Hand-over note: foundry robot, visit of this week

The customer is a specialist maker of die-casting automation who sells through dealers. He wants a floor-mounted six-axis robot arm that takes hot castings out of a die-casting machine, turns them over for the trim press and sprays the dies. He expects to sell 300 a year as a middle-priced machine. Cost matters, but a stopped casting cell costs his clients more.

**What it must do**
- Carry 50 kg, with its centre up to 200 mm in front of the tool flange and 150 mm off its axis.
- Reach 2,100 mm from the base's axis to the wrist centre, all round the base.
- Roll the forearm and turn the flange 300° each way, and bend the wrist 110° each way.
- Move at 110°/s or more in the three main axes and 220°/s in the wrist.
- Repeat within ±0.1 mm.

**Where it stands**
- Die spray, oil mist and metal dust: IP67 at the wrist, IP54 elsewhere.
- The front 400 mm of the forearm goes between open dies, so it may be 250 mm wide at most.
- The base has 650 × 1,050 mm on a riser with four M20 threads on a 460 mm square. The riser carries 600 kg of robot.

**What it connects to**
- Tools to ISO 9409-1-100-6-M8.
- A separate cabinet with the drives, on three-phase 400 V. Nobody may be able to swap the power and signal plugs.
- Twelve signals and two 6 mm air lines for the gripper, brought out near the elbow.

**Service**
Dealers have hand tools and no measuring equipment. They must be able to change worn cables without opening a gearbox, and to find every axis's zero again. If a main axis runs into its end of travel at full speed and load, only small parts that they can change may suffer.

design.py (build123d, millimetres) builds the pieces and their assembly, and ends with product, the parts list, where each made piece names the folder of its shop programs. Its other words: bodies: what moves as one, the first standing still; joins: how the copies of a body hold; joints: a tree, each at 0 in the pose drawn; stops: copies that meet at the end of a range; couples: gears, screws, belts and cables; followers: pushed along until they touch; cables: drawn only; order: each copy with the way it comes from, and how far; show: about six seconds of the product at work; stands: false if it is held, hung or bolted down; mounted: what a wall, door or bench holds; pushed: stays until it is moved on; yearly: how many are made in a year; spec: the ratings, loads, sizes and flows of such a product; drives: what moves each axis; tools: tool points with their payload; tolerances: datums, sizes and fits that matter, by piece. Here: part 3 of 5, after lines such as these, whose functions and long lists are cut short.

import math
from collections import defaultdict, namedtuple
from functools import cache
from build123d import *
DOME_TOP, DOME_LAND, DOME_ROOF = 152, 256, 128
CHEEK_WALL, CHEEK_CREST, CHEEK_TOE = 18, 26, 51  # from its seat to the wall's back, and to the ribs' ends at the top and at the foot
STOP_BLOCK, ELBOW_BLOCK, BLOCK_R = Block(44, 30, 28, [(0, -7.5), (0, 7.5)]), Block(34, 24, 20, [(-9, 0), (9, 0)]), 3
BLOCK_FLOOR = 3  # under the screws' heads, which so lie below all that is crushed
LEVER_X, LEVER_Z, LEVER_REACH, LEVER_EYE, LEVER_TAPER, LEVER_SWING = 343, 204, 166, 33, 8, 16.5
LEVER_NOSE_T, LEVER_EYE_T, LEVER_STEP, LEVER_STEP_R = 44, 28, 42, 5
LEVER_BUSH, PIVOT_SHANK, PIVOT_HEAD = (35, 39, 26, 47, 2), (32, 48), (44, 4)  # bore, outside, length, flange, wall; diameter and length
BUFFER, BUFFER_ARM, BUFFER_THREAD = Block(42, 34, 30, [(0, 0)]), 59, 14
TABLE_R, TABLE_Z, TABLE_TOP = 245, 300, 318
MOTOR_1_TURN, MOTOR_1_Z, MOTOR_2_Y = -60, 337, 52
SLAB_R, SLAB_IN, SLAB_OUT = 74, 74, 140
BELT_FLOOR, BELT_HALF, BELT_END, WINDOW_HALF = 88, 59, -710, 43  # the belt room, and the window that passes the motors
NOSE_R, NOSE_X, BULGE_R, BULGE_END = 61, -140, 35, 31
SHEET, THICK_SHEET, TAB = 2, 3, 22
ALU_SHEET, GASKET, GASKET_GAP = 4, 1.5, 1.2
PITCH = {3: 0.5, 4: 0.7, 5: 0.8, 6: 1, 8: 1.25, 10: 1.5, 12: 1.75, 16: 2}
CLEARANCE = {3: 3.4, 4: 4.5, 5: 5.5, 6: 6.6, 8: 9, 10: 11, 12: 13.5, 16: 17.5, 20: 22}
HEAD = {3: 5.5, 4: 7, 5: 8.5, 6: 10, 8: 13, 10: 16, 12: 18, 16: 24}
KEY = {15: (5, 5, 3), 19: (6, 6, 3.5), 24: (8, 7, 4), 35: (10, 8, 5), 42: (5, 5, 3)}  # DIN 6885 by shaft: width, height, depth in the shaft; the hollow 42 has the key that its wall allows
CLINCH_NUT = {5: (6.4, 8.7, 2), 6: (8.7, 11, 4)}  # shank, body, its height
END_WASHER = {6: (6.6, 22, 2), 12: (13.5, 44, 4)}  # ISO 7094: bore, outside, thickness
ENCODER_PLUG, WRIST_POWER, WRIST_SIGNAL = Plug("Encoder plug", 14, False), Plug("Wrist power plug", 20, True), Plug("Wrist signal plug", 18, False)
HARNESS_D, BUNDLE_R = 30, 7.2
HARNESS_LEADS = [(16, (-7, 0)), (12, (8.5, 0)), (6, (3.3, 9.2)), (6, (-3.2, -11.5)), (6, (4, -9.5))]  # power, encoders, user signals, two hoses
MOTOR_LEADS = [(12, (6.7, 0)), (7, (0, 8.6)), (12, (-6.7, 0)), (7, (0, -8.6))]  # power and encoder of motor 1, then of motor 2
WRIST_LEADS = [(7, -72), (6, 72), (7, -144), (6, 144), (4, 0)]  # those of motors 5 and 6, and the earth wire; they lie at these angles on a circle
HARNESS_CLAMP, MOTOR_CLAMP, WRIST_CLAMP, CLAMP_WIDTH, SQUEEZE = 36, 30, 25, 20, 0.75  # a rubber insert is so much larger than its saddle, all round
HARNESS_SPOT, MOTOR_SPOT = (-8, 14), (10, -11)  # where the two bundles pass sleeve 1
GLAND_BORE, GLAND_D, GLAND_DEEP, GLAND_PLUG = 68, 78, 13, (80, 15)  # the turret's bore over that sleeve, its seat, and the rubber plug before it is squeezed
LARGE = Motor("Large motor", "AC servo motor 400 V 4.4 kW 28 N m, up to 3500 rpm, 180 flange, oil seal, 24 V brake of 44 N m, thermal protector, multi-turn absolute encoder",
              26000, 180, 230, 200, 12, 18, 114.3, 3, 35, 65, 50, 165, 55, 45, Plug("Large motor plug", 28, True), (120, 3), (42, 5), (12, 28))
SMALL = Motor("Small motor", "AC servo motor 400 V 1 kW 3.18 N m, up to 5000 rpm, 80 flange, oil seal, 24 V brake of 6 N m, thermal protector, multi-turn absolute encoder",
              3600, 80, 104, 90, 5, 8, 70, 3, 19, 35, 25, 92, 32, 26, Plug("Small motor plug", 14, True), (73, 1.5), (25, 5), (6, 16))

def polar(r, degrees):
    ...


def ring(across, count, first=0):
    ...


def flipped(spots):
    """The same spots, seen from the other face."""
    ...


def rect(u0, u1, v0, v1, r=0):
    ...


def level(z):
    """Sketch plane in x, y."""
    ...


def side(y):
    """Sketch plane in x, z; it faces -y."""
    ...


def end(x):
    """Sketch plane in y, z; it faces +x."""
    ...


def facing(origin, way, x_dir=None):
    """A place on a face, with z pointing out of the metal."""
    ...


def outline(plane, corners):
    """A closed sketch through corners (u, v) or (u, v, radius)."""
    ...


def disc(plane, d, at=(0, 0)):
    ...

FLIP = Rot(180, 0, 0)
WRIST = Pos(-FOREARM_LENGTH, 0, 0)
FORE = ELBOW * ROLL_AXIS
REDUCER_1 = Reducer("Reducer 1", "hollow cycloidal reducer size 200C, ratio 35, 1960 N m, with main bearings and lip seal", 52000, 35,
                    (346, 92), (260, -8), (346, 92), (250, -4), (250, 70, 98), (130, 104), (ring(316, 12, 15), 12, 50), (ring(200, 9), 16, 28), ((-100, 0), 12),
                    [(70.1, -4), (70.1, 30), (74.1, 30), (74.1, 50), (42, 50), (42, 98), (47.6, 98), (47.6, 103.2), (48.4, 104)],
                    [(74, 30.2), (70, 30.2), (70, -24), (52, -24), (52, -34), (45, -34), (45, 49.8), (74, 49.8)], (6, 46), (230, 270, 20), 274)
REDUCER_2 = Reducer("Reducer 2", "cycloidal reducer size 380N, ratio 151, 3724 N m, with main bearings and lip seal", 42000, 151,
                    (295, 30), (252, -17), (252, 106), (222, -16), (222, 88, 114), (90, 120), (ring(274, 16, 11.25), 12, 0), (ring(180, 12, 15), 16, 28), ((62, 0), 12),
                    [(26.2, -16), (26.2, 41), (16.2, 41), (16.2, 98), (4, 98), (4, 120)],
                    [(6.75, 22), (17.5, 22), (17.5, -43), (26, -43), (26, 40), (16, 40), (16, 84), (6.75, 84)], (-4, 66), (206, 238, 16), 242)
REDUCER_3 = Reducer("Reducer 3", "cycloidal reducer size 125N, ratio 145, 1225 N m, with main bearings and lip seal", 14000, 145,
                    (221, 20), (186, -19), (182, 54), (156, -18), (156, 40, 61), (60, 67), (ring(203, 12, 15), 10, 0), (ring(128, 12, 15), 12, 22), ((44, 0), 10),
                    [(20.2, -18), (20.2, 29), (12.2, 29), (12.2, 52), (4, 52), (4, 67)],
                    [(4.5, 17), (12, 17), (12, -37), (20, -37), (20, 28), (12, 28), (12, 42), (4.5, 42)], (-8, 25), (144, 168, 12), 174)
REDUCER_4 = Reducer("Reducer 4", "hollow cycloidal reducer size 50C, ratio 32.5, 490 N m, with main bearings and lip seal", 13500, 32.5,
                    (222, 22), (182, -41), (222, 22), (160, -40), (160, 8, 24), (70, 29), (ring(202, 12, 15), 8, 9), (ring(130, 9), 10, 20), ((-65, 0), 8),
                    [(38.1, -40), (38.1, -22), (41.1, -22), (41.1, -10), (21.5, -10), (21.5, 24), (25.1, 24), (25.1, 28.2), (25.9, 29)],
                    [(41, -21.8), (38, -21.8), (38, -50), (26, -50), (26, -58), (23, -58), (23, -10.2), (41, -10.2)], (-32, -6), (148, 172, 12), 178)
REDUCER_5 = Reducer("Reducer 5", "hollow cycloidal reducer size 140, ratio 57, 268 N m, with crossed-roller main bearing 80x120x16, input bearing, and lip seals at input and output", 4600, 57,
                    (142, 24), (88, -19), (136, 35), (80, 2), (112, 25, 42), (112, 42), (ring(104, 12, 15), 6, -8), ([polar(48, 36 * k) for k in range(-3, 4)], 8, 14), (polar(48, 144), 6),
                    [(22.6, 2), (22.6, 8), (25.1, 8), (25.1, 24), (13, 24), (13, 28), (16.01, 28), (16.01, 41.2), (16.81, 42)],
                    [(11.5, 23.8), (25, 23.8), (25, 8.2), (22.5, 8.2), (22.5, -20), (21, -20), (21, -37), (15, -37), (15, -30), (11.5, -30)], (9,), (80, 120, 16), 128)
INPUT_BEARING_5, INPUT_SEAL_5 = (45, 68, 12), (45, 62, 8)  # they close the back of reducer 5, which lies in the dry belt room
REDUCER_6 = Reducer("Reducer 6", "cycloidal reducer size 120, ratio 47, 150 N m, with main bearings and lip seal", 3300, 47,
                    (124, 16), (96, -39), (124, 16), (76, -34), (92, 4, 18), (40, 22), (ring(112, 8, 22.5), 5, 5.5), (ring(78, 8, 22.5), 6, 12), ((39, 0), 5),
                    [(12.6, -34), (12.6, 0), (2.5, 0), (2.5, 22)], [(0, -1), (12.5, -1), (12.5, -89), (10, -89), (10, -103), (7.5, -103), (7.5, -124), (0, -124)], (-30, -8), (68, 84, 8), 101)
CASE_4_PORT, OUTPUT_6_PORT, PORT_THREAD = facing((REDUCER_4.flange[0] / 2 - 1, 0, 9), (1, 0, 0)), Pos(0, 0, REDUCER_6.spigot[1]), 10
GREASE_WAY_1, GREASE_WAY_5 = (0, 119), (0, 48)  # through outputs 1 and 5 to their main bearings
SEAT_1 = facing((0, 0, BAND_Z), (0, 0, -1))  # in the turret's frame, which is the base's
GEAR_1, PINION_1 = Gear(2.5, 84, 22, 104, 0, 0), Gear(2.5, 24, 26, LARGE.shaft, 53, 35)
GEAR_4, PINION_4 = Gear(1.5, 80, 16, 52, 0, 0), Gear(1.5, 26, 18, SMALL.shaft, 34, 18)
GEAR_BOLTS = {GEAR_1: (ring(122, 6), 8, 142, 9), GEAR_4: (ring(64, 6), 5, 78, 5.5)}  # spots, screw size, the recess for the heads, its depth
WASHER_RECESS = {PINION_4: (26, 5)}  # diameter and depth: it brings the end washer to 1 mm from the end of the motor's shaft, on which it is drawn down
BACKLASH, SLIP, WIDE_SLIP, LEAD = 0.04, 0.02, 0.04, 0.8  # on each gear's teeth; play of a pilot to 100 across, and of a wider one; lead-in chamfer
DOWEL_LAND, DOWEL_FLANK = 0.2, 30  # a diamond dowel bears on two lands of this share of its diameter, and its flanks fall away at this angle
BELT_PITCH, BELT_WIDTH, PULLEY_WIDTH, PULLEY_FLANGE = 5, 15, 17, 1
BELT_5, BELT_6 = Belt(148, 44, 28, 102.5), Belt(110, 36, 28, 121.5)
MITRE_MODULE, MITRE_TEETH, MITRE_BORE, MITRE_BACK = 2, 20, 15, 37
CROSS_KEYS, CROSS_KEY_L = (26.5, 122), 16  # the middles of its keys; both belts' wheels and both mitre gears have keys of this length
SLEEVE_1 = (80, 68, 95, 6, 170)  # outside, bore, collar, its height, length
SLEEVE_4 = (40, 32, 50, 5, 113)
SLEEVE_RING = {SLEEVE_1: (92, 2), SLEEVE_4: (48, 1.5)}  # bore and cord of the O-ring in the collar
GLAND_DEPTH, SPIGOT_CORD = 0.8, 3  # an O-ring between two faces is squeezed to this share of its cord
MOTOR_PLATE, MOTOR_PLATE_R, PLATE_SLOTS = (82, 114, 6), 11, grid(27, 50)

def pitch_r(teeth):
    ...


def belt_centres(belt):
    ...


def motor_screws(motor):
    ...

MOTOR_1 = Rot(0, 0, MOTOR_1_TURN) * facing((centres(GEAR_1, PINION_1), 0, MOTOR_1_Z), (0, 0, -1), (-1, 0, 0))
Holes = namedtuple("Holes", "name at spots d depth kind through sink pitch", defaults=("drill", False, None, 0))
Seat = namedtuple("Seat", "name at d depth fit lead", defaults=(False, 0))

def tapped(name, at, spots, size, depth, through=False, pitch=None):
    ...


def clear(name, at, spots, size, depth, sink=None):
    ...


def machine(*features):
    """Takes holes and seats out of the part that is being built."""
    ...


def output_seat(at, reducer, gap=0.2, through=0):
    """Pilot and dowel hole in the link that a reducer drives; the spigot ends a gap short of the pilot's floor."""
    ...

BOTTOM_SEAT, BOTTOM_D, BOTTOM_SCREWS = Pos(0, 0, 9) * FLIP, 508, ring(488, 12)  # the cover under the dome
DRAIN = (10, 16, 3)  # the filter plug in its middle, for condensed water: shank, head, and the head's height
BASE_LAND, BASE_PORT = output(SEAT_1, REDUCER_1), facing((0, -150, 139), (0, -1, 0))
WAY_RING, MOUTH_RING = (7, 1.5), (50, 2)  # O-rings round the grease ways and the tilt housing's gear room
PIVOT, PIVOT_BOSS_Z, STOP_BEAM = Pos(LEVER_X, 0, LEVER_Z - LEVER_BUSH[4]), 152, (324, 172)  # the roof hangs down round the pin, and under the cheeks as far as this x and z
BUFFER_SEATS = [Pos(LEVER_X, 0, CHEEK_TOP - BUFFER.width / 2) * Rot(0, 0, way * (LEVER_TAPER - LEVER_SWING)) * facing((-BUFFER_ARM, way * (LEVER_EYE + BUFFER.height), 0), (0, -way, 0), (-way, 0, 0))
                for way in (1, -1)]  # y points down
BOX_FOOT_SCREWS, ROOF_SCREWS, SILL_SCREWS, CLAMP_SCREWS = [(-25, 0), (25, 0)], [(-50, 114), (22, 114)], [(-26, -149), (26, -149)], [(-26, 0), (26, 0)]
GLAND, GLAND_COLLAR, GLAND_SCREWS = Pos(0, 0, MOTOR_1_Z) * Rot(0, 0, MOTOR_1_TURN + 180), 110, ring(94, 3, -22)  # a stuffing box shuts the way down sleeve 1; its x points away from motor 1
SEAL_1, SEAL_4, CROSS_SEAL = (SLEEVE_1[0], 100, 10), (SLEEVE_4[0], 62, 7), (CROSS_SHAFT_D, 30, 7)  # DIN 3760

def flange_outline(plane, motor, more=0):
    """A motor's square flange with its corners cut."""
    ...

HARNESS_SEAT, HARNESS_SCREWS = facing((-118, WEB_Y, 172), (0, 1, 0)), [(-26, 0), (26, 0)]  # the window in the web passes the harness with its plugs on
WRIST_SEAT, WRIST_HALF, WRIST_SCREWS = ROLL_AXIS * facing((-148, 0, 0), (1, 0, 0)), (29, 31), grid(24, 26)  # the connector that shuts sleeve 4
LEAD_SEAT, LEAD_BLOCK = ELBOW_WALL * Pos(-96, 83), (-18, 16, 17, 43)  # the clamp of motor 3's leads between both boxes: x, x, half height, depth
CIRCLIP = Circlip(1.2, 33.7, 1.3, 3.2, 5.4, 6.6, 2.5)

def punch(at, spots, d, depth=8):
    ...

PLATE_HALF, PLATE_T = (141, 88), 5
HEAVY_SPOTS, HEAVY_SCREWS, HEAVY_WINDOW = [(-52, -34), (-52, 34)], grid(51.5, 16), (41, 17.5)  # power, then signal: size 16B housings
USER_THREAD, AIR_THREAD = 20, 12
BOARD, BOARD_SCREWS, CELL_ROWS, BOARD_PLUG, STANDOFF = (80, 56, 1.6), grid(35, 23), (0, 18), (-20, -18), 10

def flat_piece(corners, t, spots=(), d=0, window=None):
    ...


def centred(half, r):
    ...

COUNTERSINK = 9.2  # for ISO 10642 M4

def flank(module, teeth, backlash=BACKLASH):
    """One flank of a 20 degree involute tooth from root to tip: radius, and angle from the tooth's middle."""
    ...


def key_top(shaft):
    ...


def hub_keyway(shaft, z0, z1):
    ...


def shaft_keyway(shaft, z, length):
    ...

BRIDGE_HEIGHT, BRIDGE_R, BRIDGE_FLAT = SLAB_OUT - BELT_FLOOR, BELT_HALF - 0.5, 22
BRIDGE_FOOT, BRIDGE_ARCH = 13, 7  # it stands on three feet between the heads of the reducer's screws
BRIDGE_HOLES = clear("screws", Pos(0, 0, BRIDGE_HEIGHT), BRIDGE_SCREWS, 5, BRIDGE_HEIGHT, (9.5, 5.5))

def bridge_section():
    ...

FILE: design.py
def make_bearing_bridge():
    """A cup over both wheels, open toward the belts. It stands on reducer 5's pilot and carries the cross shaft's end, so that belt 6 pulls between two bearings."""
    with BuildPart() as bridge:
        revolve(outline(Plane.XZ, bridge_section()), Axis.Z)
        split(bisect_by=end(BRIDGE_FLAT), keep=Keep.BOTTOM)
        extrude([outline(Plane.XY.rotated((0, 0, 90 * k)), rect(BRIDGE_FOOT / 2, BRIDGE_R, BRIDGE_FOOT / 2, BRIDGE_R)) for k in range(4)], BRIDGE_ARCH, mode=Mode.SUBTRACT)
        machine(BRIDGE_HOLES)
    return bridge.part


SLOT = (10.5, CLEARANCE[6])  # lets the motor slide to tension its belt
MOTOR_PLATE_CUTS = [Seat("motor pilot", FLIP, SMALL.pilot + SLIP, MOTOR_PLATE[2], True, 0.5), tapped("motor screws", FLIP, motor_screws(SMALL), 5, MOTOR_PLATE[2], True)]


def make_motor_plate():
    with BuildPart() as plate:
        with BuildSketch():
            RectangleRounded(*MOTOR_PLATE[:2], MOTOR_PLATE_R)
            with Locations(*PLATE_SLOTS):
                SlotOverall(*SLOT, mode=Mode.SUBTRACT)
        extrude(amount=MOTOR_PLATE[2])
        machine(*MOTOR_PLATE_CUTS)
    return plate.part


def block_holes(sizes):
    if sizes is BUFFER:
        return tapped("screw", FLIP, sizes.screws, 6, BUFFER_THREAD)
    return clear("screws", Pos(0, 0, sizes.height), sizes.screws, 5, sizes.height, (10, sizes.height - BLOCK_FLOOR))


def crush_block(sizes):
    with BuildPart() as block:
        with BuildSketch():
            RectangleRounded(sizes.length, sizes.width, BLOCK_R)
        extrude(amount=sizes.height)
        machine(block_holes(sizes))
    return block.part


def make_stop_buffer():
    return crush_block(BUFFER)


def make_stop_block():
    return crush_block(STOP_BLOCK)


def make_elbow_stop_block():
    return crush_block(ELBOW_BLOCK)


def lever_outline(plane):
    """Both flanks run from the eye toward the nose, which points to -x."""
    taper = math.radians(LEVER_TAPER)
    nose, tail = [(LEVER_EYE + x * math.sin(taper)) / math.cos(taper) for x in (-LEVER_REACH, LEVER_EYE)]
    return outline(plane, [(-LEVER_REACH, -nose, 3), (LEVER_EYE, -tail, LEVER_EYE), (LEVER_EYE, tail, LEVER_EYE), (-LEVER_REACH, nose, 3)])


LEVER_BORE = Seat("bush's seat", FLIP, LEVER_BUSH[1], LEVER_EYE_T, True, 0.5)


def make_stop_lever():
    with BuildPart() as lever:
        extrude(lever_outline(Plane.XY), LEVER_NOSE_T)
        extrude(outline(side(0), rect(-LEVER_STEP, 2 * LEVER_EYE, LEVER_EYE_T, 2 * LEVER_NOSE_T, LEVER_STEP_R)), 2 * LEVER_EYE, both=True, mode=Mode.SUBTRACT)
        machine(LEVER_BORE)
    return lever.part


PIVOT_GRIP, PIVOT_PLAY, PIVOT_FLOAT = 0.04, 0.06, 0.5  # interference in the base, play in the bush, and play under the head


def pivot_section():
    """Its shoulder stands on the base, and its head shuts the bush off from dust."""
    shank, journal, head, neck = (PIVOT_SHANK[0] + PIVOT_GRIP) / 2, (LEVER_BUSH[0] - PIVOT_PLAY) / 2, PIVOT_HEAD[0] / 2, LEVER_BUSH[4] + LEVER_EYE_T + PIVOT_FLOAT
    foot, top = -PIVOT_SHANK[1], neck + PIVOT_HEAD[1]
    return [(0, foot), (shank - 1, foot), (shank, foot + 3), (shank, 0), (journal, 0), (journal, neck), (head, neck), (head, top - 1), (head - 1, top), (0, top)]


def make_stop_pivot():
    return spun(pivot_section())


# ==== Moulded rubber. Each hole is slit to the rim with a knife, so that the leads go in with their plugs on; the slits close, and are not drawn
HARNESS_TWIST, MOTOR_TWIST = (-48, -71), (0, -21)  # how each bundle has turned on its way, at the gland and at its clamp in the base


def turned(leads, degrees, middle=(0, 0)):
    return [(d, tuple(Vector(u, -v).rotate(Axis.Z, degrees) + Vector(*middle))[:2]) for d, (u, v) in leads]


def pierced(sketch, height, leads):
    with BuildPart() as rubber:
        extrude(sketch, height)
        extrude([disc(Plane.XY, d, spot) for d, spot in leads], height, mode=Mode.SUBTRACT)
    return rubber.part


def clamp_insert(d, leads):
    r = d / 2 + SQUEEZE
    return pierced(outline(Plane.XY, [(-r, -r, 2), (r, -r, 2), (r, r, r), (-r, r, r)]), CLAMP_WIDTH, leads)


def make_jacket_insert():
    return clamp_insert(HARNESS_CLAMP, [(HARNESS_D, (0, 0))])


def make_harness_insert():
    return clamp_insert(HARNESS_CLAMP, turned(HARNESS_LEADS, HARNESS_TWIST[1]))


def make_motor_leads_insert():
    return clamp_insert(MOTOR_CLAMP, turned(MOTOR_LEADS, MOTOR_TWIST[1]))


def make_wrist_leads_insert():
    return clamp_insert(WRIST_CLAMP, [(d, polar(BUNDLE_R, turn - 90)) for d, turn in WRIST_LEADS])


def make_gland_plug():
    return pierced(disc(Plane.XY, GLAND_PLUG[0]), GLAND_PLUG[1], turned(HARNESS_LEADS, HARNESS_TWIST[0], HARNESS_SPOT) + turned(MOTOR_LEADS, MOTOR_TWIST[0], MOTOR_SPOT))


def make_battery_board():
    with BuildPart() as board:
        add(flat_piece(centred((BOARD[0] / 2, BOARD[1] / 2), 0), BOARD[2], BOARD_SCREWS, 3.2))
        punch(Location(), [(way * 23.25, y - way * 6) for y in CELL_ROWS for way in (1, -1)], 2.64)  # pegs of the AA cell holders
    return board.part


# ==== Bought parts
def spun(section):
    with BuildPart() as part:
        revolve(outline(Plane.XZ, section), Axis.Z)
    return part.part


def hexagon(plane, across):
    return outline(plane, ring(across / math.cos(math.radians(30)), 6))


@cache
def screw(d, length, head="cap"):
    """ISO 4762 cap, DIN 7984 low, ISO 7380 button or ISO 10642 countersunk screw."""
    r = d / 2
    crown = {"cap": [(r, 0), (HEAD[d] / 2, 0), (HEAD[d] / 2, 0.9 * d), (HEAD[d] / 2 - 0.1 * d, d), (0, d)],
             "low": [(r, 0), (HEAD[d] / 2, 0), (HEAD[d] / 2, 0.5 * d), (HEAD[d] / 2 - 1, 0.5 * d + 1), (0, 0.5 * d + 1)],
             "button": [(r, 0), (0.95 * d, 0), (0.95 * d, 0.1 * d), (0.75 * d, 0.4 * d), (0.42 * d, 0.55 * d), (0, 0.55 * d)],
             "flat": [(r, -0.62 * d), (1.12 * d, 0), (0, 0)]}[head]
    with BuildPart() as part:
        revolve(outline(Plane.XZ, [(0, -length), (r - 0.5, -length), (r, 0.5 - length), *crown]), Axis.Z)
        extrude(hexagon(level(crown[-1][1]), (0.8 if head == "cap" else 0.6) * d), -0.45 * d, mode=Mode.SUBTRACT)
    return part.part


def set_screw(d, length):
    with BuildPart() as part:
        revolve(outline(Plane.XZ, [(0, 0), (0, -length), (0.4 * d, -length), (d / 2, 0.1 * d - length), (d / 2, 0)]), Axis.Z)
        extrude(hexagon(Plane.XY, d / 2), -0.45 * d, mode=Mode.SUBTRACT)
    return part.part


def dowel(d, length, tight=0):
    """Its upper half is a diamond that is free along x, so it sets a link's angle and leaves the centring to the pilot."""
    r, half, land = (d - SLIP) / 2, length / 2, DOWEL_LAND * d / 2
    waist = land + r * math.tan(math.radians(DOWEL_FLANK))
    with BuildPart() as pin:
        add(spun([(0, 0), (0.4 * d, 0), ((d + tight) / 2, 0.1 * d), ((d + tight) / 2, half), (r, half), (r, length - 0.1 * d), (0.4 * d, length), (0, length)]))
        for hand in (1, -1):
            extrude(outline(level(half), [(hand * land, -r), (hand * d, -r), (hand * d, r), (hand * land, r), (hand * waist, 0)]), half, mode=Mode.SUBTRACT)
    return pin.part


def key(width, height, length):
    """It lies along z, on the floor of its keyway at x = 0."""
    with BuildPart() as part:
        extrude(outline(Plane.YZ, rect(-width / 2, width / 2, -length / 2, length / 2, width / 2)), height)
    return part.part


def o_ring(bore, cord):
    with BuildPart() as part:
        Torus((bore + cord) / 2, cord / 2)
    return part.part


def lip_seal(d, outside, width):
    """DIN 3760; the open side faces +z."""
    r, h = d / 2, (outside - d) / 2
    section = [(0.9, 0), (1, 0.1), (1, 1), (0.75, 1), (0.72, 0.3), (0.45, 0.3), (0.42, 0.92), (0.25, 0.95), (0, 0.72), (0.2, 0.28), (0.22, 0)]
    return spun([(r + a * h, b * width) for a, b in section])


def circlip():
    """As it lies in its groove. It narrows toward its lugs, which have holes for the pliers."""
    t, groove, _, width, lug, gap, hole = CIRCLIP
    r, reach = groove / 2, groove / 2 - lug + hole
    turn = math.degrees(math.asin((gap / 2 + hole) / reach))
    with BuildPart() as clip:
        with BuildSketch():
            Circle(r + width)
            with Locations((0, -0.2 * width)):
                Circle(r - 0.8 * width, mode=Mode.SUBTRACT)
            with Locations(Rot(0, 0, turn) * Pos(-gap / 4, -r)):
                Rectangle(2 * hole + gap / 2, 2 * lug)
            mirror(about=Plane.YZ)
            Circle(r, mode=Mode.INTERSECT)
            Rectangle(gap, groove, align=(Align.CENTER, Align.MAX), mode=Mode.SUBTRACT)
            with Locations(polar(reach, turn - 90), polar(reach, -turn - 90)):
                Circle(hole / 2, mode=Mode.SUBTRACT)
        extrude(amount=t)
    return clip.part


def flanged_bush(bore, outside, length, flange, wall):
    """Steel strip lined with bronze and PTFE; the flange's back is z = 0."""
    r = bore / 2
    return spun([(r, wall - length), (outside / 2 - 0.4, wall - length), (outside / 2, wall - length + 1), (outside / 2, 0), (flange / 2, 0), (flange / 2, wall), (r, wall, 0.9 * wall)])


def bearing_ring(sizes, outer):
    """The balls are drawn as a bead on the outer ring, which runs in the inner ring's race"""
    d, outside, width = sizes
    shoulder, play, ball = d / 2 + 0.16 * (outside - d), 0.1 * outer, 0.2 * (outside - d)
    with BuildPart() as part:
        revolve(outline(Plane.XZ, rect(shoulder + play, outside / 2, 0, width) if outer else rect(d / 2, shoulder, 0, width)), Axis.Z)
        revolve(disc(Plane.XZ, ball - 2 * play, (shoulder + ball / 2 - 0.6, width / 2)), Axis.Z, mode=Mode.ADD if outer else Mode.SUBTRACT)
    return part.part


def fluted(plane, motor):
    """A motor's body, with a flute in each corner for its screws."""
    a, flute = 0.48 * motor.square, HEAD[motor.screw] / 2 + 1.5
    c = motor_screws(motor)[0][0] - flute
    return outline(plane, [(su * u, sv * v, r) for su, sv, way in ((1, 1, 1), (-1, 1, -1), (-1, -1, 1), (1, -1, -1)) for u, v, r in [(a, c, 2), (c, c, flute), (c, a, 2)][::way]])


def sockets(motor):
    """Power and encoder sockets, on the back of the brake."""
    return [Pos(0, way * 0.38 * motor.square, -motor.stator - motor.brake) for way in (1, -1)]


def motor_stator(motor):
    bore, cord = motor.seal
    with BuildPart() as stator:
        extrude(flange_outline(Plane.XY, motor), -motor.flange)
        extrude(fluted(level(-motor.flange), motor), motor.flange - motor.stator)
        extrude(disc(Plane.XY, motor.pilot), motor.pilot_h)
        revolve(outline(Plane.XZ, rect(bore / 2 - 0.1 * cord, bore / 2 + 1.25 * cord, -GLAND_DEPTH * cord, 0)), Axis.Z, mode=Mode.SUBTRACT)
        extrude(disc(level(-motor.flange), motor.square / 2 + 1), motor.flange + 8 - motor.stator, mode=Mode.SUBTRACT)
        punch(Location(), [(0, 0)], motor.shaft + 0.06, 2 * motor.stator)
        punch(Location(), [(0, 0)], motor.shoulder[0] + 0.06, 2 * motor.flange)
        punch(Location(), motor_screws(motor), CLEARANCE[motor.screw], 2 * motor.flange)
    return stator.part


def key_middle(motor):
    return motor.shaft_l - 2 - motor.key_l / 2


def motor_rotor(motor):
    r, core, tail = motor.shaft / 2, motor.square / 4, -motor.stator - motor.brake - motor.encoder / 2
    (neck, step), (size, deep) = motor.shoulder, motor.centre
    with BuildPart() as rotor:
        revolve(outline(Plane.XZ, [(0, motor.shaft_l), (r - LEAD, motor.shaft_l), (r, motor.shaft_l - LEAD), (r, step), (neck / 2, step), (neck / 2, -motor.flange - 0.1), (core, -motor.flange - 0.1),
                                   (core, 8.1 - motor.stator), (r, 8.1 - motor.stator), (r, tail), (0, tail)]), Axis.Z)
        shaft_keyway(motor.shaft, key_middle(motor), motor.key_l)
        machine(Holes("centre thread", Pos(0, 0, motor.shaft_l), [(0, 0)], size, deep, through=True))
    return rotor.part


def socket_outline(plane, plug, grip=0):
    r = (0.35 if plug.power else 0.4) * plug.size - grip / 2
    if plug.power:
        return outline(plane, [(-r, -r, r), (r, -r, r / 4), (r, r, r / 4), (-r, r, r)])
    return disc(plane, 2 * r).cut(outline(plane, rect(-plug.size, -0.25 * plug.size, -plug.size / 10, plug.size / 10))).faces()[0]


def motor_brake(motor):
    with BuildPart() as brake:
        extrude(fluted(level(-motor.stator), motor), -motor.brake)
        for at, plug in zip(sockets(motor), (motor.plug, ENCODER_PLUG)):
            extrude(socket_outline(Plane(at), plug), 0.4 * plug.size, dir=(0, 0, -1))
        extrude(disc(level(-motor.stator), motor.shaft + 0.06), -motor.brake, mode=Mode.SUBTRACT)
    return brake.part


def motor_encoder(motor):
    top, r, bore = -motor.stator - motor.brake, 0.26 * motor.square, motor.shaft / 2 + 0.5
    return spun([(bore, top), (r, top), (r, top - motor.encoder, 4), (0, top - motor.encoder), (0, top - motor.encoder / 2 - 1), (bore, top - motor.encoder / 2 - 1)])


def angled_plug(kind):
    size = kind.size
    with BuildPart() as plug:
        extrude(outline(Plane.XY, centred((size / 2, size / 2), size / 5)), -size)
        extrude(disc(end(0), 0.8 * size, (0, -0.55 * size)), 1.4 * size)
        extrude(socket_outline(Plane.XY, kind, 0.04), 0.4 * size, dir=(0, 0, -1), mode=Mode.SUBTRACT)
    return plug.part


def pilot_ring(reducer):
    """Bore and cord of the O-ring on a reducer's pilot."""
    cord = 3 if reducer.pilot[0] > 150 else 2
    return reducer.pilot[0] - 2 * cord + 1, cord


PILOT_RING_Z, MAIN_SEAL_W = -4.5, 8


def race(sizes, edge=0):
    """The section of a bearing inside a reducer. Axis 5 has one crossed-roller bearing, and the others a pair of angular-contact ones."""
    bore, outside, width = sizes  # each is drawn as one ring that stays with the case
    return rect(bore / 2, outside / 2, 0, width, edge)


def reducer_case(reducer):
    (flange, flange_z), (pilot, rear), (nose, nose_z), (body, back), (head, head_z, _) = reducer.flange, reducer.pilot, reducer.nose, reducer.body, reducer.head
    (spots, size, sink), (groove, cord), seal = reducer.bolts, pilot_ring(reducer), nose_z - MAIN_SEAL_W
    outside = [(pilot / 2 - LEAD, rear), (pilot / 2, rear + LEAD), (pilot / 2, 0), (flange / 2, 0), (flange / 2, flange_z)] + [(nose / 2, flange_z), (nose / 2, nose_z)] * (nose < flange)
    with BuildPart() as case:
        revolve(outline(Plane.XZ, [*outside, (0, nose_z), (0, rear)]), Axis.Z)
        for d, z in ((body + 0.1, back - 0.1), (head + 0.1, head_z - 0.1), (reducer.seal, seal), (INPUT_SEAL_5[1] if reducer is REDUCER_5 else body - 16, rear)):
            extrude(disc(level(z), d), nose_z - z, mode=Mode.SUBTRACT)
        revolve(outline(Plane.XZ, rect(groove / 2, pilot / 2, PILOT_RING_Z - 0.7 * cord, PILOT_RING_Z + 0.7 * cord)), Axis.Z, mode=Mode.SUBTRACT)
        revolve([Pos(0, 0, z) * outline(Plane.XZ, race(reducer.section)) for z in reducer.races], Axis.Z, mode=Mode.SUBTRACT)
        if reducer is REDUCER_4:
            machine(Holes("grease port", CASE_4_PORT * Pos(0, 0, 1), [(0, 0)], 10, PORT_THREAD + 1, through=True, sink=(14.5, 1)), Holes("grease way", CASE_4_PORT, [(0, 0)], 5, (flange - head) / 2))
        if reducer is REDUCER_5:
            revolve(Pos(0, 0, rear + INPUT_SEAL_5[2]) * outline(Plane.XZ, race(INPUT_BEARING_5)), Axis.Z, mode=Mode.SUBTRACT)
        if sink < 0:
            machine(Holes("threads", FLIP, spots, size, -sink, through=True))
        else:
            machine(clear("screws", Pos(0, 0, flange_z), spots, size, flange_z, (HEAD[size] + 1.2, sink) if sink else None))
    return case.part


def reducer_output(reducer):
    (body, back), (head, head_z, face), (spigot, tip), (spots, size, deep), (spot, pin) = reducer.body, reducer.head, reducer.spigot, reducer.out_bolts, reducer.dowel
    outside = [(body / 2, back)] + [(body / 2, head_z), (head / 2, head_z)] * (head > body) + [(head / 2, face), (spigot / 2, face)] * (tip > face) + [(spigot / 2, tip - LEAD), (spigot / 2 - LEAD, tip)]
    with BuildPart() as carrier:
        revolve(outline(Plane.XZ, outside + reducer.bore[::-1]), Axis.Z)
        revolve([Pos(0, 0, z) * outline(Plane.XZ, race(reducer.section)) for z in reducer.races], Axis.Z, mode=Mode.SUBTRACT)
        machine(Holes("threads", Pos(0, 0, face), spots, size, deep, through=True), Holes("dowel hole", Pos(0, 0, face), [spot], pin, pin, through=True))
        if reducer is REDUCER_1:
            machine(Holes("grease way", Pos(0, 0, face), [GREASE_WAY_1], 6, face - reducer.races[-1] - 5, through=True))
        if reducer is REDUCER_5:
            machine(Holes("grease way", Pos(0, 0, face), [GREASE_WAY_5], 5, face - head_z, through=True))
            extrude(disc(level(SLAB_IN - MITRE_BACK), CIRCLIP.groove), CIRCLIP.slot, mode=Mode.SUBTRACT)
        if reducer is REDUCER_6:
            machine(Holes("grease port", OUTPUT_6_PORT, [(0, 0)], 10, PORT_THREAD, through=True))
    return carrier.part


def reducer_bearing(reducer):
    return spun(race(reducer.section, 1))


def reducer_seal(reducer):
    return lip_seal(reducer.head[0], reducer.seal, MAIN_SEAL_W)


HUB_THREAD = {GEAR_1: 16, GEAR_4: 12}
WHEEL_5_BORE = 42


def reducer_input(reducer):
    with BuildPart() as shaft:
        revolve(outline(Plane.XZ, reducer.drive), Axis.Z)
        if reducer in (REDUCER_1, REDUCER_4):
            gear = GEAR_1 if reducer is REDUCER_1 else GEAR_4
            machine(Holes("threads", Pos(0, 0, reducer.drive[2][1]) * FLIP, GEAR_BOLTS[gear][0], GEAR_BOLTS[gear][1], HUB_THREAD[gear], through=True))
        elif reducer in (REDUCER_2, REDUCER_3):
            hub_keyway(2 * reducer.drive[1][0], reducer.drive[2][1], reducer.drive[1][1])
        elif reducer is REDUCER_5:
            shaft_keyway(WHEEL_5_BORE, SLAB_IN - BELT_5.y - 2, CROSS_KEY_L + 4)  # it runs out at the shaft's end
        else:
            shaft_keyway(MITRE_BORE, NOSE_X + CROSS_KEYS[0], CROSS_KEY_L)
    return shaft.part


BELT_TOOTH, BELT_BACK, BELT_LAND = [(0.58, 1.94), (1.07, 1.61), (1.44, 0.97), (1.7, 0)], 1.17, 0.57


def on_belt(belt, s, h):
    """The point s along the loop, clockwise from the top of the large wheel, and h outside the pitch line."""
    r1, r2, c = pitch_r(belt.wheel), pitch_r(belt.motor), belt_centres(belt)
    a = math.asin((r1 - r2) / c)
    run = c * math.cos(a)
    if s < run:
        return (r1 + h) * math.sin(a) + s * math.cos(a), (r1 + h) * math.cos(a) - s * math.sin(a)
    if (s := s - run) < r2 * (math.pi - 2 * a):
        return c + (r2 + h) * math.sin(a + s / r2), (r2 + h) * math.cos(a + s / r2)
    if (s := s - r2 * (math.pi - 2 * a)) < run:
        return c + (r2 + h) * math.sin(a) - s * math.cos(a), -(r2 + h) * math.cos(a) - s * math.sin(a)
    return (r1 + h) * math.sin(a - (s - run) / r1), -(r1 + h) * math.cos(a - (s - run) / r1)


def toothed_belt(belt):
    tooth = [(-u, -BELT_LAND - h) for u, h in BELT_TOOTH[::-1]] + [(u, -BELT_LAND - h) for u, h in BELT_TOOTH]
    inside = [on_belt(belt, (k + 0.5) * BELT_PITCH + u, h) for k in range(belt.teeth) for u, h in tooth]
    r1, r2, c = pitch_r(belt.wheel) + BELT_BACK, pitch_r(belt.motor) + BELT_BACK, belt_centres(belt)
    (x1, y1), (x2, y2) = on_belt(belt, 0, BELT_BACK), on_belt(belt, math.sqrt(c * c - (r1 - r2) ** 2), BELT_BACK)
    with BuildPart() as part:
        with BuildLine() as back:
            Line((x1, y1), (x2, y2))
            ThreePointArc((x2, y2), (c + r2, 0), (x2, -y2))
            Line((x2, -y2), (x1, -y1))
            ThreePointArc((x1, -y1), (-r1, 0), (x1, y1))
        extrude(Pos(0, 0, -BELT_WIDTH / 2) * Face(back.wire(), [Wire.make_polygon(inside)]), BELT_WIDTH, dir=(0, 0, 1))
    return part.part


WHEELS = {BELT_5: (WHEEL_5_BORE, 0), BELT_6: (MITRE_BORE, 1)}  # bore, and the height of the rim that meets the bearing's inner ring
PULLEY_HUB, PULLEY_END = 34, SMALL.shaft_l + 1  # a motor's pulley runs from the shaft's shoulder to the washer at its end


def pulley(belt, which):
    """Only the motor's pulley has flanges, so that the belt slides onto the large wheel from the side."""
    teeth, half = getattr(belt, which), PULLEY_WIDTH / 2
    r, middles = pitch_r(teeth) - BELT_LAND, [on_belt(belt, (k + 0.5) * BELT_PITCH, 0) for k in range(belt.teeth)]
    x, y = min(middles) if which == "wheel" else max(middles)
    first = math.degrees(math.atan2(y, x - (which == "motor") * belt_centres(belt)))
    with BuildPart() as part:
        with BuildSketch(level(-half)):
            Circle(r)
            with PolarLocations(r, teeth, first):
                Polygon((0.3, 1.85), (-1.5, 1.4), (-2.15, 0.7), (-2.15, -0.7), (-1.5, -1.4), (0.3, -1.85), align=None, mode=Mode.SUBTRACT)
        extrude(amount=PULLEY_WIDTH)
        if which == "motor":
            bore, foot, top = SMALL.shaft, SMALL.shoulder[1] + BELT_FLOOR - belt.y, PULLEY_END + BELT_FLOOR - belt.y
            extrude([disc(level(z), 2 * r + 5) for z in (-half - PULLEY_FLANGE, half)], PULLEY_FLANGE)
            extrude(disc(level(foot), PULLEY_HUB), top - foot)
            extrude(disc(level(top), END_WASHER[6][1] + 4), PULLEY_WIDTH, mode=Mode.SUBTRACT)
        else:
            bore, rim = WHEELS[belt]
            if rim:
                extrude(disc(level(half), bore + 5), rim)
            extrude(disc(end(0), 5), r + 1, mode=Mode.SUBTRACT)
        punch(Location(), [(0, 0)], bore, 80)
        hub_keyway(bore, -40, 40)
    return part.part


MITRE_SCREW_Z, MITRE_HUB = 28, 30


def mitre_gear():
    """Its cone's apex is the origin."""
    r, toe, lean = MITRE_MODULE * MITRE_TEETH / 2, 0.68, math.sqrt(0.5)
    cone, curve = r / lean, flank(MITRE_MODULE, MITRE_TEETH / lean, 0.2)
    half = [polar(curve[0][0] - 0.6, curve[0][1]), *[polar(*point) for point in curve]]
    heel = [Vector(r + (u - cone) * lean, way * v, r - (u - cone) * lean) for way, points in ((1, half), (-1, half[::-1])) for u, v in points]
    root = (r - 1.25 * MITRE_MODULE * lean, r + 1.25 * MITRE_MODULE * lean)
    front = (root[0] * (toe - 0.02), root[1] * (toe - 0.02))
    with BuildPart() as gear:
        revolve(outline(Plane.XZ, [(MITRE_BORE / 2, front[1]), front, (root[0] * 1.02, root[1] * 1.02), (MITRE_HUB / 2, 25), (MITRE_HUB / 2, MITRE_BACK - 2), (9.8, MITRE_BACK - 2),
                                   (9.8, MITRE_BACK), (MITRE_BORE / 2, MITRE_BACK)]), Axis.Z)
        with PolarLocations(0, MITRE_TEETH):
            add(Solid.make_loft([Wire.make_polygon([p * f for p in heel]) for f in (toe, 1)], True))
        hub_keyway(MITRE_BORE, 0, MITRE_BACK)
        extrude(disc(end(0), 4, (0, MITRE_SCREW_Z)), MITRE_HUB, mode=Mode.SUBTRACT)
    return gear.part


def grease_plug():
    """DIN 908 M10x1."""
    with BuildPart() as plug:
        revolve(outline(Plane.XZ, [(0, -8), (5, -8), (5, 0), (7, 0), (7, 3), (0, 3)]), Axis.Z)
        extrude(hexagon(level(3), 5), -5, mode=Mode.SUBTRACT)
    return plug.part


def drain_plug():
    """Its filter is drawn solid. It ends level with the inside of the bottom cover, so that no water stands there."""
    shank, head, height = DRAIN
    return spun([(0, -SHEET), (shank / 2, -SHEET), (shank / 2, 0), (head / 2, 0), (head / 2, height), (0, height)])


# thread, its length, hexagon across flats, its height, body diameter, height overall, mouth, its depth
Fitting = namedtuple("Fitting", "thread tail across hex_h body height mouth deep")
USER_FITTING, AIR_FITTING, NUT_H = Fitting(USER_THREAD, 12, 27, 6, 26, 62, 18, 12), Fitting(AIR_THREAD, 12, 17, 12, 22, 30, 6, 42), 5


def fitting(sizes):
    with BuildPart() as part:
        extrude(disc(Plane.XY, sizes.thread), -sizes.tail)
        extrude(hexagon(Plane.XY, sizes.across), sizes.hex_h)
        r, waist = sizes.body / 2, (sizes.hex_h + sizes.height) / 2
        revolve(outline(Plane.XZ, [(0, sizes.hex_h), (0.82 * r, sizes.hex_h), (0.82 * r, waist), (r, waist), (r, sizes.height, 2), (0, sizes.height)]), Axis.Z)
        extrude(disc(level(sizes.height), sizes.mouth), -sizes.deep, mode=Mode.SUBTRACT)
    return part.part


SWEEP_R, SWEEP_FLANGE, SWEEP_GRIP = 45, 6, 22


def harness_elbow():
    bend, mouth = Axis((0, -SWEEP_R, 0), (1, 0, 0)), Plane((0, -SWEEP_R, SWEEP_R), (1, 0, 0), (0, -1, 0))
    with BuildPart() as part:  # its two halves close over the harness, and are drawn as one
        add(flat_piece([(-38, 0, 6), (0, -25, 20), (38, 0, 6), (0, 25, 20)], SWEEP_FLANGE, HARNESS_SCREWS, CLEARANCE[5]))
        revolve(disc(Plane.XY, HARNESS_D + 9), bend, 90)
        extrude(disc(mouth, HARNESS_D + 12), SWEEP_GRIP)
        revolve(disc(Plane.XY, HARNESS_D + 3), bend, 90, mode=Mode.SUBTRACT)
        extrude(disc(mouth, HARNESS_D), SWEEP_GRIP, mode=Mode.SUBTRACT)
    return part.part


WRIST_T, WRIST_SPIGOT, WRIST_RING, WRIST_SOCKETS = 8, 7, (41, 2), {WRIST_POWER: (-10, -18), WRIST_SIGNAL: (-10, 18)}


def wrist_connector():
    """One power and one signal socket for both motors, potted on the ends of the wrist's leads; the earth wire ends on its metal body."""
    r, (bore, cord) = SLEEVE_4[0] / 2 + 2, WRIST_RING
    with BuildPart() as part:
        add(flat_piece(centred(WRIST_HALF, 5), WRIST_T, WRIST_SCREWS, CLEARANCE[4]))
        revolve(outline(Plane.XZ, [(0, 0), (0, -WRIST_SPIGOT), (r - LEAD, -WRIST_SPIGOT), (r, LEAD - WRIST_SPIGOT), (r, 0)]), Axis.Z)
        revolve(outline(Plane.XZ, rect(bore / 2, r, -WRIST_SPIGOT / 2 - 0.75 * cord, -WRIST_SPIGOT / 2 + 0.75 * cord)), Axis.Z, mode=Mode.SUBTRACT)
        for plug, spot in WRIST_SOCKETS.items():
            extrude(socket_outline(Plane(Pos(*spot, WRIST_T)), plug), 0.4 * plug.size, dir=(0, 0, 1))
    return part.part


LEAD_HOLES, LEAD_DEPTH = {10: -10, 6: 9}, 31  # x of each lead by its diameter, and how far they lie from the wall


def lead_clamp():
    x0, x1, half, depth = LEAD_BLOCK
    with BuildPart() as part:  # two halves, which the screw draws onto the leads, drawn as one
        add(flat_piece(rect(x0, x1, -half, half, 1), depth, [(0, 0)], CLEARANCE[5]))
        extrude([disc(side(0), d, (x, LEAD_DEPTH)) for d, x in LEAD_HOLES.items()], half, both=True, mode=Mode.SUBTRACT)
    return part.part

def lock_nut(sizes):
    with BuildPart() as nut:
        extrude(hexagon(Plane.XY, sizes.across), NUT_H)
        punch(Location(), [(0, 0)], sizes.thread, 2 * NUT_H)
    return nut.part


HEAVY_BACK = 14


def heavy_connector(hand=1):
    """Size 16B bulkhead housing with its insert and locking pins. The power and signal inserts are keyed on opposite hands, so neither takes the other's plug, whichever way round"""
    insert = [(-39, -14, 2), (39, -14, 2), (39, 14, 2), (-33, 14, 0), (-39, 8, 0)]
    with BuildPart() as part:
        add(flat_piece(centred((56.5, 21.5), 4), 4, HEAVY_SCREWS, CLEARANCE[4]))
        extrude(outline(level(4), centred((46.5, 21.5), 6)), 25)
        extrude(outline(level(8), centred((42, 17), 3)), 25, mode=Mode.SUBTRACT)
        extrude(outline(level(-HEAVY_BACK), [(u, hand * v, r) for u, v, r in insert]), HEAVY_BACK + 24)  # the cut corner keys the plug
        for y in (-20, 26):
            extrude([disc(side(y), 6, (x, 20)) for x in (-30, 30)], 6)
    return part.part


def standoff():
    with BuildPart() as part:
        extrude(hexagon(Plane.XY, 5.5), STANDOFF)
        extrude(disc(Plane.XY, 3), -6)
        extrude(disc(level(STANDOFF), 3), -7, mode=Mode.SUBTRACT)
    return part.part


LOCK_WASHER, PLAIN_WASHER, LUG_T = (5.3, 10, 0.6), (6.4, 12, 1.6), 1  # bore, outside, thickness


def earth_lug():
    with BuildPart() as lug:
        extrude(disc(Plane.XY, LOCK_WASHER[1]), LUG_T)
        extrude(outline(Plane.XY, rect(-13, 0, -3, 3)), LUG_T)
        extrude(disc(end(-11), 6, (0, 3.2)), -12)
        punch(Location(), [(0, 0)], LOCK_WASHER[0])
    return lug.part


def washer(bore, outside, t):
    return spun(rect(bore / 2, outside / 2, 0, t))


def clinch_nut(size):
    shank, body, height = CLINCH_NUT[size]
    return spun([(size / 2, -0.9), (shank / 2, -0.9), (shank / 2, 0), (body / 2, 0), (body / 2, height), (size / 2, height)])


def saddle_clamp(d):
    r, foot = d / 2, CLAMP_SCREWS[1][0] + 8
    strap = [(foot, 0), (foot, SHEET), (r + SHEET, SHEET, 1), (r + SHEET, d + SHEET, r + SHEET), (-r - SHEET, d + SHEET, r + SHEET), (-r - SHEET, SHEET, 1), (-foot, SHEET), (-foot, 0),
             (-r, 0, 3), (-r, d, r), (r, d, r), (r, 0, 3)]
    with BuildPart() as clamp:
        extrude(outline(side(CLAMP_WIDTH / 2), strap), CLAMP_WIDTH)
        punch(Location(), CLAMP_SCREWS, CLEARANCE[5])
    return clamp.part


# ==== Where each copy goes, and in which order
# All screws and set screws go in with thread locker, the plugs with thread sealant, and the reducers' output faces with flange sealant; none of these is drawn
PLACES, BODIES, SOLD, JOINS = defaultdict(list), defaultdict(list, base=[]), {}, []
YELLOW, WHITE, DARK, STEEL = "#e9a51f paint", "#e6e6e4 paint", "blackened steel", "steel"
HOME, CENTRE, UP, DOWN = Location(), [(0, 0)], (0, 0, 1), (0, 0, -1)
CROSS = FORE * WRIST * facing((0, 0, 0), (0, 1, 0))  # along axis 5


def point(frame, *p):
    return [round(v, 4) for v in (frame * Pos(*p)).position]


def way(frame, *v):
    return [round(c, 6) for c in (frame * Pos(*v)).position - frame.position]


def put(name, body, at, spots=CENTRE, z=0, **sold):
    """Books copies of a piece onto a body, and gives their names."""
    first = len(PLACES[name]) + 1
    PLACES[name] += [at * Pos(*spot, z) for spot in spots]
    copies = [f"{name}-{k}" for k in range(first, len(PLACES[name]) + 1)]
    BODIES[body] += copies
    if sold:
        SOLD[name] = sold
    return copies


def start(copies):
    return [{"put": copies}]


def bring(copies, frame, travel, v=UP):
    return [{"put": copies, "from": way(frame, *v), "travel": travel}]


def fit(name, body, at, travel, v=UP, **more):
    return bring(put(name, body, at, **more), at, travel, v)


def aside(name, steps, frame, travel, v=UP):
    """What is built on the bench first, and then goes in as one."""
    return [{"group": name, "steps": steps}] + bring([f"@{name}"], frame, travel, v)


def join(steps, host, how):
    JOINS.extend([copy, host, how] for copy in steps[-1]["put"])
    return steps


def threads(at, spots, d, depth, male=False, pitch=None):
    return [{"male": male, "d": d, "pitch": pitch or PITCH[d], "from": point(at, *spot, 0), "to": point(at, *spot, -depth)} for spot in spots]


def screws(body, at, spots, size, length, z=0, head="cap", finish=STEEL, travel=None):
    kind, standard = {"cap": ("Screw", "ISO4762"), "low": ("Low screw", "low-head cap screw DIN 7984"), "button": ("Button screw", "ISO7380"), "flat": ("Countersunk screw", "ISO10642")}[head]
    own = dict(material="alloy steel 42CrMo4", threads=threads(HOME, CENTRE, size, length, True)) if head == "low" else {}
    return fit(f"{kind} M{size}x{length}", body, at, travel or length + 2 * size, spots=spots, z=z, bought=f"{standard} M{size}x{length}", finish=finish, **own)


def end_screw(unit, body, at, z, length, head="cap"):
    """It draws a hub against the shoulder of the motor's shaft."""
    size = unit.centre[0]
    return (fit(f"End washer M{size}", body, at, 40, z=z, bought=f"extra large washer ISO 7094, size {size}", material="mild steel S235", finish=STEEL)
            + screws(body, at, CENTRE, size, length, z + END_WASHER[size][2], head))


def grub(body, at, z, size, length, shaft):
    """A set screw that bears on the key."""
    return fit(f"Set screw M{size}x{length}", body, at * facing((key_top(shaft) + length, 0, z), (1, 0, 0)), 40, bought=f"ISO4026 M{size}x{length}", finish=DARK)


def keyed(body, at, z, shaft, length):
    size = f"{KEY[shaft][0]}x{KEY[shaft][1]}x{length}"
    at = at * Pos(shaft / 2 - KEY[shaft][2], 0, z)
    return fit(f"Key {size}", body, at, 30, (1, 0, 0), bought=f"parallel key DIN 6885 A {size}", material="steel C45", finish=STEEL)


def ring_seal(body, at, z, bore, cord, travel, v):
    return fit(f"O-ring {bore}x{cord}", body, at * Pos(0, 0, z), travel, v, bought=f"ORING {bore}x{cord}", material="rubber NBR", finish="black rubber")


def face_seal(body, at, bore, cord):
    """An O-ring on the floor of its groove or counterbore."""
    return ring_seal(body, at, (0.5 - GLAND_DEPTH) * cord, bore, cord, 80, UP)


def cable_sleeve(axis, sizes, body, at):
    steps = start(put(f"Cable sleeve {axis}", body, at)) + ring_seal(body, at, sizes[3] / 2, *SLEEVE_RING[sizes], 20, DOWN)
    steps += join(fit(f"Sleeve liner {axis}", body, at, sizes[4] + 20, DOWN), f"Cable sleeve {axis}-1", "glue")
    return aside(f"sleeve {axis}", steps, at, sizes[4] + 30, DOWN)


def shaft_seal(body, at, sizes, host, v):
    size = "x".join(map(str, sizes))
    return join(fit(f"Lip seal {size}", body, at, 120, v, bought=f"radial shaft seal with dust lip DIN 3760 AS {size}", material="rubber FKM", finish="black rubber"), host, "press")


def bearing(number, at, turning, fixed, v, seals=""):
    """A ring is pressed where its host is named; else it slides in its seat."""
    copies = []
    for side, (body, *host) in (("inner", turning), ("outer", fixed)):
        copies += put(f"Bearing {number}{seals} {side} ring", body, at, bought=f"BEARING {number}", finish=STEEL)
        JOINS.extend([copies[-1], name, "press"] for name in host)
    return bring(copies, at, 60, v)


def grease_port(body, at):
    return fit("Grease plug", body, at, 20, bought="screw plug DIN 908 M10x1", material="steel C45", finish="zinc steel", threads=threads(HOME, CENTRE, 10, 8, True, 1))


def reducer_part(unit, part, body, at, **more):
    return put(f"{unit.name} {part}", body, at, **{"bought": unit.sold, "material": "alloy steel 42CrMo4", "finish": STEEL, **more})


def reducer(unit, bodies, frames, finish=DARK):
    """The unit as sold, with its O-ring; bodies and frames are those of its case, its output and, unless that comes on the motor, its input."""
    (spots, size, sink), (out_spots, out_size, deep), gear = unit.bolts, unit.out_bolts, {REDUCER_1.name: GEAR_1, REDUCER_4.name: GEAR_4}.get(unit.name)
    case_holes = threads(FLIP, spots * (sink < 0), size, -sink) + threads(CASE_4_PORT, CENTRE * (unit is REDUCER_4), 10, PORT_THREAD, pitch=1)
    output_holes = threads(Pos(0, 0, unit.head[2]), out_spots, out_size, deep) + threads(OUTPUT_6_PORT, CENTRE * (unit is REDUCER_6), 10, PORT_THREAD, pitch=1)
    hub_holes = threads(Pos(0, 0, unit.drive[2][1]) * FLIP, *GEAR_BOLTS[gear][:2], HUB_THREAD[gear]) if gear else []
    rubber, rear = dict(material="rubber FKM", finish="black rubber"), unit.pilot[1]
    copies = reducer_part(unit, "case", bodies[0], frames[0], grams=round(0.4 * unit.grams), finish=finish, threads=case_holes)
    copies += reducer_part(unit, "output", bodies[1], frames[1], grams=round(0.45 * unit.grams), threads=output_holes)
    if bodies[2:]:
        copies += reducer_part(unit, "input", bodies[2], frames[2], threads=hub_holes)
    for z in unit.races:
        copies += reducer_part(unit, "main bearing", bodies[0], frames[0], z=z)
    copies += reducer_part(unit, "lip seal", bodies[0], frames[0] * Pos(0, 0, unit.nose[1]) * FLIP, **rubber)  # its open side faces the grease
    if unit is REDUCER_5:
        copies += reducer_part(unit, "input bearing", bodies[0], frames[0], z=rear + INPUT_SEAL_5[2]) + reducer_part(unit, "input seal", bodies[0], frames[0], z=rear, **rubber)
    return start(copies) + ring_seal(bodies[0], frames[0], PILOT_RING_Z, *pilot_ring(unit), 140, DOWN)


def input_gear(unit, drive, body, at, length):
    """The input gear of a solid reducer is drawn against the motor's shoulder by its bolt, and goes into mesh with the motor."""
    return bring(reducer_part(unit, "input", body, at), at, 80) + screws(body, at, CENTRE, drive.centre[0], length, unit.drive[-1][1])


def output_dowel(unit, body, at, link=None):
    """It is pressed in with its lands square to the line from the pilot: into the reducer's output, or to the floor of the hole in a link that is named."""
    (u, v), d = unit.dowel
    mouth = at * Pos(u, v, unit.head[2]) * Rot(0, 0, math.degrees(math.atan2(v, u)))
    steps = fit(f"Dowel {d}x{2 * d}", body, mouth * FLIP if link else mouth, 3 * d, z=-output_seat(mouth, unit)[1].depth if link else -d,
                bought=f"diamond locating pin {d}x{2 * d}, hardened, shank {'p6' if link else 'm6'}, head f7", material="case-hardening steel 16MnCr5", finish=STEEL)
    return join(steps, link or f"{unit.name} output-1", "press")


def case_screws(unit, body, at, length, **more):
    spots, size, sink = unit.bolts
    return screws(body, at, spots, size, length, unit.flange[1] - sink, **more)


def motor(unit, body, turning, at, turn=0, sealed=True):
    """The motor as sold, with its key and O-ring."""
    sold, spun_at = dict(bought=unit.sold, material="mild steel S235"), at * Rot(0, 0, turn)
    copies = [put(f"{unit.name} {part}", on, frame, **sold, finish=look, grams=round(share * unit.grams))[0] for part, on, frame, look, share
              in (("stator", body, at, "black paint", 0.58), ("rotor", turning, spun_at, STEEL, 0.22), ("brake", body, at, "black paint", 0.16), ("encoder", body, at, "dark grey plastic", 0.04))]
    DRIVES[turning] = copies[:2]
    SOLD[f"{unit.name} rotor"]["threads"] = threads(Pos(0, 0, unit.shaft_l), CENTRE, *unit.centre)
    steps = start(copies) + keyed(turning, spun_at, key_middle(unit), unit.shaft, unit.key_l)
    return steps + (face_seal(body, at, *unit.seal) if sealed else [])


def plug_in(plug, body, at, host):
    sold = f"angled servo {'power plug 630 V, D-coded' if plug.power else 'signal plug 60 V, keyway-coded'}, size {plug.size}"
    steps = fit(plug.name, body, at, 60, DOWN, bought=sold, material="PA6", finish="black plastic", grams=2 * plug.size)
    return join(steps, host, "press")


def plugs(unit, body, at, copy):
    """The keyed plugs of the motor's power and encoder leads."""
    return [step for plug, socket in zip((unit.plug, ENCODER_PLUG), sockets(unit)) for step in plug_in(plug, body, at * socket, f"{unit.name} brake-{copy}")]


def flange_screws(unit, body, at, length):
    return screws(body, at * FLIP, motor_screws(unit), unit.screw, length, unit.flange)


def bearing_on(frame, other):
    """The angle about one frame's z at which another one lies."""
    x, y, _ = (frame.inverse() * other).position
    return math.degrees(math.atan2(y, x))


def geared(axis, unit, gear, pinion, drive, bodies, seat, at, finish, hub_screw, *draw_screw):
    """Steps that build a hollow reducer with its centre gear, and the motor with the pinion that meshes with it."""
    face = seat * Pos(0, 0, unit.drive[2][1]) * FLIP
    face = face * Rot(0, 0, bearing_on(face, at) + 180 / gear.teeth)
    turn, (spots, size, _, sunk), wheel, rotor = bearing_on(at, seat), GEAR_BOLTS[gear], f"gear {axis}", f"rotor {axis}"
    teeth, washer_z = at * Rot(0, 0, turn) * Pos(0, 0, drive.shoulder[1] + pinion.hub_l), pinion.width - WASHER_RECESS.get(pinion, (0, 0))[1]
    return (reducer(unit, (*bodies, wheel), (seat, seat, face * FLIP * Pos(0, 0, -unit.drive[2][1])), finish) + fit(f"Centre gear {axis}", wheel, face, 40)
            + screws(wheel, face, spots, size, hub_screw, gear.width - sunk),
            motor(drive, bodies[0], rotor, at, turn) + fit(f"Pinion {axis}", rotor, teeth, 80) + end_screw(drive, rotor, teeth, washer_z, *draw_screw))


def belt_pulley(belt, which, body, at):
    teeth, name = getattr(belt, which), f"Pulley {5 if belt is BELT_5 else 6} {which}"
    sold = f"timing pulley HTD 5M, {teeth} teeth, 15 wide"
    if which == "motor":
        return (fit(name, body, at, 70, bought=f"{sold}, bore {SMALL.shaft}, hub at the {'outer' if belt is BELT_5 else 'inner'} side", material="aluminium 6061-T6", finish="aluminium")
                + end_screw(SMALL, body, at, PULLEY_END + BELT_FLOOR - belt.y, 16))
    bore, r = WHEELS[belt][0], pitch_r(teeth) - 3  # a wheel lies against its shaft's shoulder
    return (fit(name, body, at, 70, bought=f"steel {sold}, bore {bore}, no flanges", material="steel C45", finish=DARK, threads=threads(facing((r, 0, 0), PLUS_X), CENTRE, 5, r - key_top(bore)))
            + grub(body, at, 0, 5, 5, bore))


def wrist_motor(axis, belt, place):
    at, rotor = FORE * place, f"rotor {axis}"
    steps = (motor(SMALL, "forearm", rotor, at, sealed=False) + fit("Motor plate", "forearm", at, 60) + flange_screws(SMALL, "forearm", at, 14)
             + belt_pulley(belt, "motor", rotor, at * Pos(0, 0, belt.y - BELT_FLOOR)))
    return (aside(f"motor {axis}", steps, at, 230) + fit("Washer M6", "forearm", at, 20, spots=PLATE_SLOTS, z=MOTOR_PLATE[2], bought="ISO7089 M6", finish=STEEL)
            + screws("forearm", at, PLATE_SLOTS, 6, 16, MOTOR_PLATE[2] + PLAIN_WASHER[2]))


def belt_on(axis, belt):
    copies = put(f"Belt {axis}", "forearm", CROSS, z=belt.y, bought=f"timing belt HTD {belt.teeth * BELT_PITCH}-5M-{BELT_WIDTH}", material="rubber CR", finish="black rubber")
    return [{"put": copies, "in_place": "wound"}]  # an endless belt, laid over the motor's pulley and slid onto the wheel before the motor is drawn back


def mitre(body, at, z_shaft):
    hole = threads(facing((MITRE_HUB / 2, 0, MITRE_SCREW_Z), (1, 0, 0)), CENTRE, 4, MITRE_HUB / 2 - key_top(MITRE_BORE))
    laid_in = [{"put": keyed(body, at, z_shaft, MITRE_BORE, CROSS_KEY_L)[0]["put"], "path": [way(at, 4, 0, 0), way(at, 0, 0, -30)]}]
    return (laid_in + fit("Mitre gear", body, at, 50, DOWN, bought="hardened mitre gear, module 2, 20 teeth, bore 15", material="case-hardening steel 16MnCr5", finish=STEEL, threads=hole)
            + grub(body, at, MITRE_SCREW_Z, 4, 5, MITRE_BORE))


def sealed_cover(name, gasket, body, at, spots, size, length, t, head="cap"):
    top = GASKET_GAP + t - (head == "flat") * (COUNTERSINK / 2 - 1.12 * size)
    return fit(gasket, body, at, 30) + fit(name, body, at, 30, z=GASKET_GAP) + screws(body, at, spots, size, length, top, head, WHITE if head == "flat" else STEEL)


def fitted(name, sold, sizes, finish, body, at, panel, spots=CENTRE):
    """A fitting through a panel, with its lock nut."""
    return (fit(name, body, at, sizes.tail + 20, spots=spots, bought=sold, material="brass C360", finish=finish, threads=threads(HOME, CENTRE, sizes.thread, sizes.tail, True, 1.5))
            + fit(f"Lock nut M{sizes.thread}", body, at * FLIP, sizes.tail + 2, spots=flipped(spots), z=panel, bought=f"gland lock nut M{sizes.thread}x1.5",
                  material="brass C360", finish="nickel", threads=threads(FLIP, CENTRE, sizes.thread, NUT_H, False, 1.5)))


USER_SOLD = ("User socket", "circular signal socket M20, 16 poles, with cap", USER_FITTING, "dark grey plastic")
AIR_SOLD = ("Air fitting", "bulkhead push-in fitting M12 for 6 mm hose", AIR_FITTING, "black plastic")


def harness_clamp(body, at, length, insert="Jacket insert", d=HARNESS_CLAMP):
    """The screws draw the saddle down onto its rubber insert, which closes on every lead."""
    rubber = fit(insert, body, at * Pos(0, CLAMP_WIDTH / 2, d / 2) * Rot(90, 0, 0), 3 * d, PLUS_Y)
    saddle = fit(f"Saddle clamp {d}", body, at, 3 * d, bought=f"saddle clamp, {d} mm", material="steel DC01", finish="zinc steel")
    return join(rubber, saddle[0]["put"][0], "clamp") + saddle + screws(body, at, CLAMP_SCREWS, 5, length, SHEET)


def earth_point(body, at, length):
    """The washer's teeth cut through the coat."""
    return (fit("Lock washer", body, at, 10, bought="serrated lock washer DIN 6798 A5", material="spring steel", finish="zinc steel")
            + fit("Earth lug", body, at, 10, z=LOCK_WASHER[2], bought="crimp ring terminal M5, 4-6 mm2", material="copper", finish="tin")
            + screws(body, at, CENTRE, 5, length, LOCK_WASHER[2] + LUG_T))


def clinched(name, at, spots, size, body):
    """A sheet piece's nuts, pressed in from this face."""
    return join(fit(f"Clinch nut M{size}", body, at, 10, spots=spots, bought=f"CLINCH M{size}", finish="zinc steel"), f"{name}-1", "press")


def stop_block(name, sizes, body, at):
    return fit(name, body, at, 20) + screws(body, at, sizes.screws, 5, 12, BLOCK_FLOOR, travel=sizes.height + 12)


def welded(name, body, at, host, travel, v):
    return join(fit(name, body, at, travel, v), f"{host}-1", "weld")


DRIVES = {}
PLUS_X, MINUS_X, PLUS_Y, MINUS_Y = (1, 0, 0), (-1, 0, 0), (0, 1, 0), (0, -1, 0)

# ---- Axis 1: the reducer's case turns with the turret, its output stands on the base
REDUCER_1_STEPS, MOTOR_1_STEPS = geared(1, REDUCER_1, GEAR_1, PINION_1, LARGE, ("turret", "base"), SEAT_1, MOTOR_1, YELLOW, 25, 30, "low")
# It is built upside down on the turret as far as the bottom cover, and then set on its feet; no later screw goes in from below.
ORDER = [*start(put("Turret", "turret", HOME)), *shaft_seal("turret", Pos(0, 0, TABLE_Z + SEAL_1[2]) * FLIP, SEAL_1, "Turret-1", UP),
         *aside("reducer 1", REDUCER_1_STEPS, SEAT_1, 160), *case_screws(REDUCER_1, "turret", SEAT_1, 60, travel=130),
         *cable_sleeve(1, SLEEVE_1, "base", Pos(0, 0, DOME_TOP - SLEEVE_1[3])), *output_dowel(REDUCER_1, "base", SEAT_1)]
LEVER = Pos(LEVER_X, 0, LEVER_Z)
LEVER_STEPS = start(put("Stop lever", "stop 1", LEVER)) + join(fit(
    "Lever bush", "stop 1", LEVER * FLIP, 40, bought="flanged composite bush {} x {} x {}, flange {}".format(*LEVER_BUSH), material="steel DC01", finish=STEEL), "Stop lever-1", "press")
ORDER += aside("base", [
    *start(put("Base", "base", HOME)), *face_seal("base", BASE_LAND * Pos(*flipped([GREASE_WAY_1])[0]), *WAY_RING),
    *[step for at in BUFFER_SEATS for step in fit("Stop buffer", "base", at, 50, MINUS_Y) + screws("base", at * FLIP, BUFFER.screws, 6, 30, CHEEK_WALL)],
    *aside("stop 1", LEVER_STEPS, HOME, 60), *join(fit("Stop pivot", "base", PIVOT, 90), "Base-1", "press")], HOME, 130, DOWN)
ORDER += screws("base", Pos(0, 0, DOME_ROOF + 2) * FLIP, REDUCER_1.out_bolts[0], 16, 45)
BOTTOM_PLACE = BOTTOM_SEAT * Pos(0, 0, GASKET_GAP)
ORDER += fit("Bottom gasket", "base", BOTTOM_SEAT, 30) + aside("bottom cover", start(put("Bottom cover", "base", BOTTOM_PLACE)) + join(fit(
    "Drain plug", "base", BOTTOM_PLACE, 10, z=SHEET, bought="low press-in drain plug IP54 with sintered filter, for a 10 mm hole in 2 mm sheet", material="brass C360", finish="brass"),
    "Bottom cover-1", "press"), BOTTOM_PLACE, 30)
ORDER += screws("base", BOTTOM_SEAT, BOTTOM_SCREWS, 5, 10, GASKET_GAP + SHEET, "button")
# The harness and the motors' leads come finished. They go in at the base's rear window and up sleeve 1, and the gland is closed on them.
GLAND_WAY = [[0, 0, 25], [120, -160, 0]]
ORDER += join([{"put": put("Gland plug", "turret", Pos(0, 0, MOTOR_1_Z - GLAND_DEEP)), "path": GLAND_WAY}], "Turret-1", "press")
ORDER += [{"put": put("Gland ring", "turret", GLAND), "path": GLAND_WAY}] + screws("turret", GLAND, GLAND_SCREWS, 5, 14, PLATE_T)
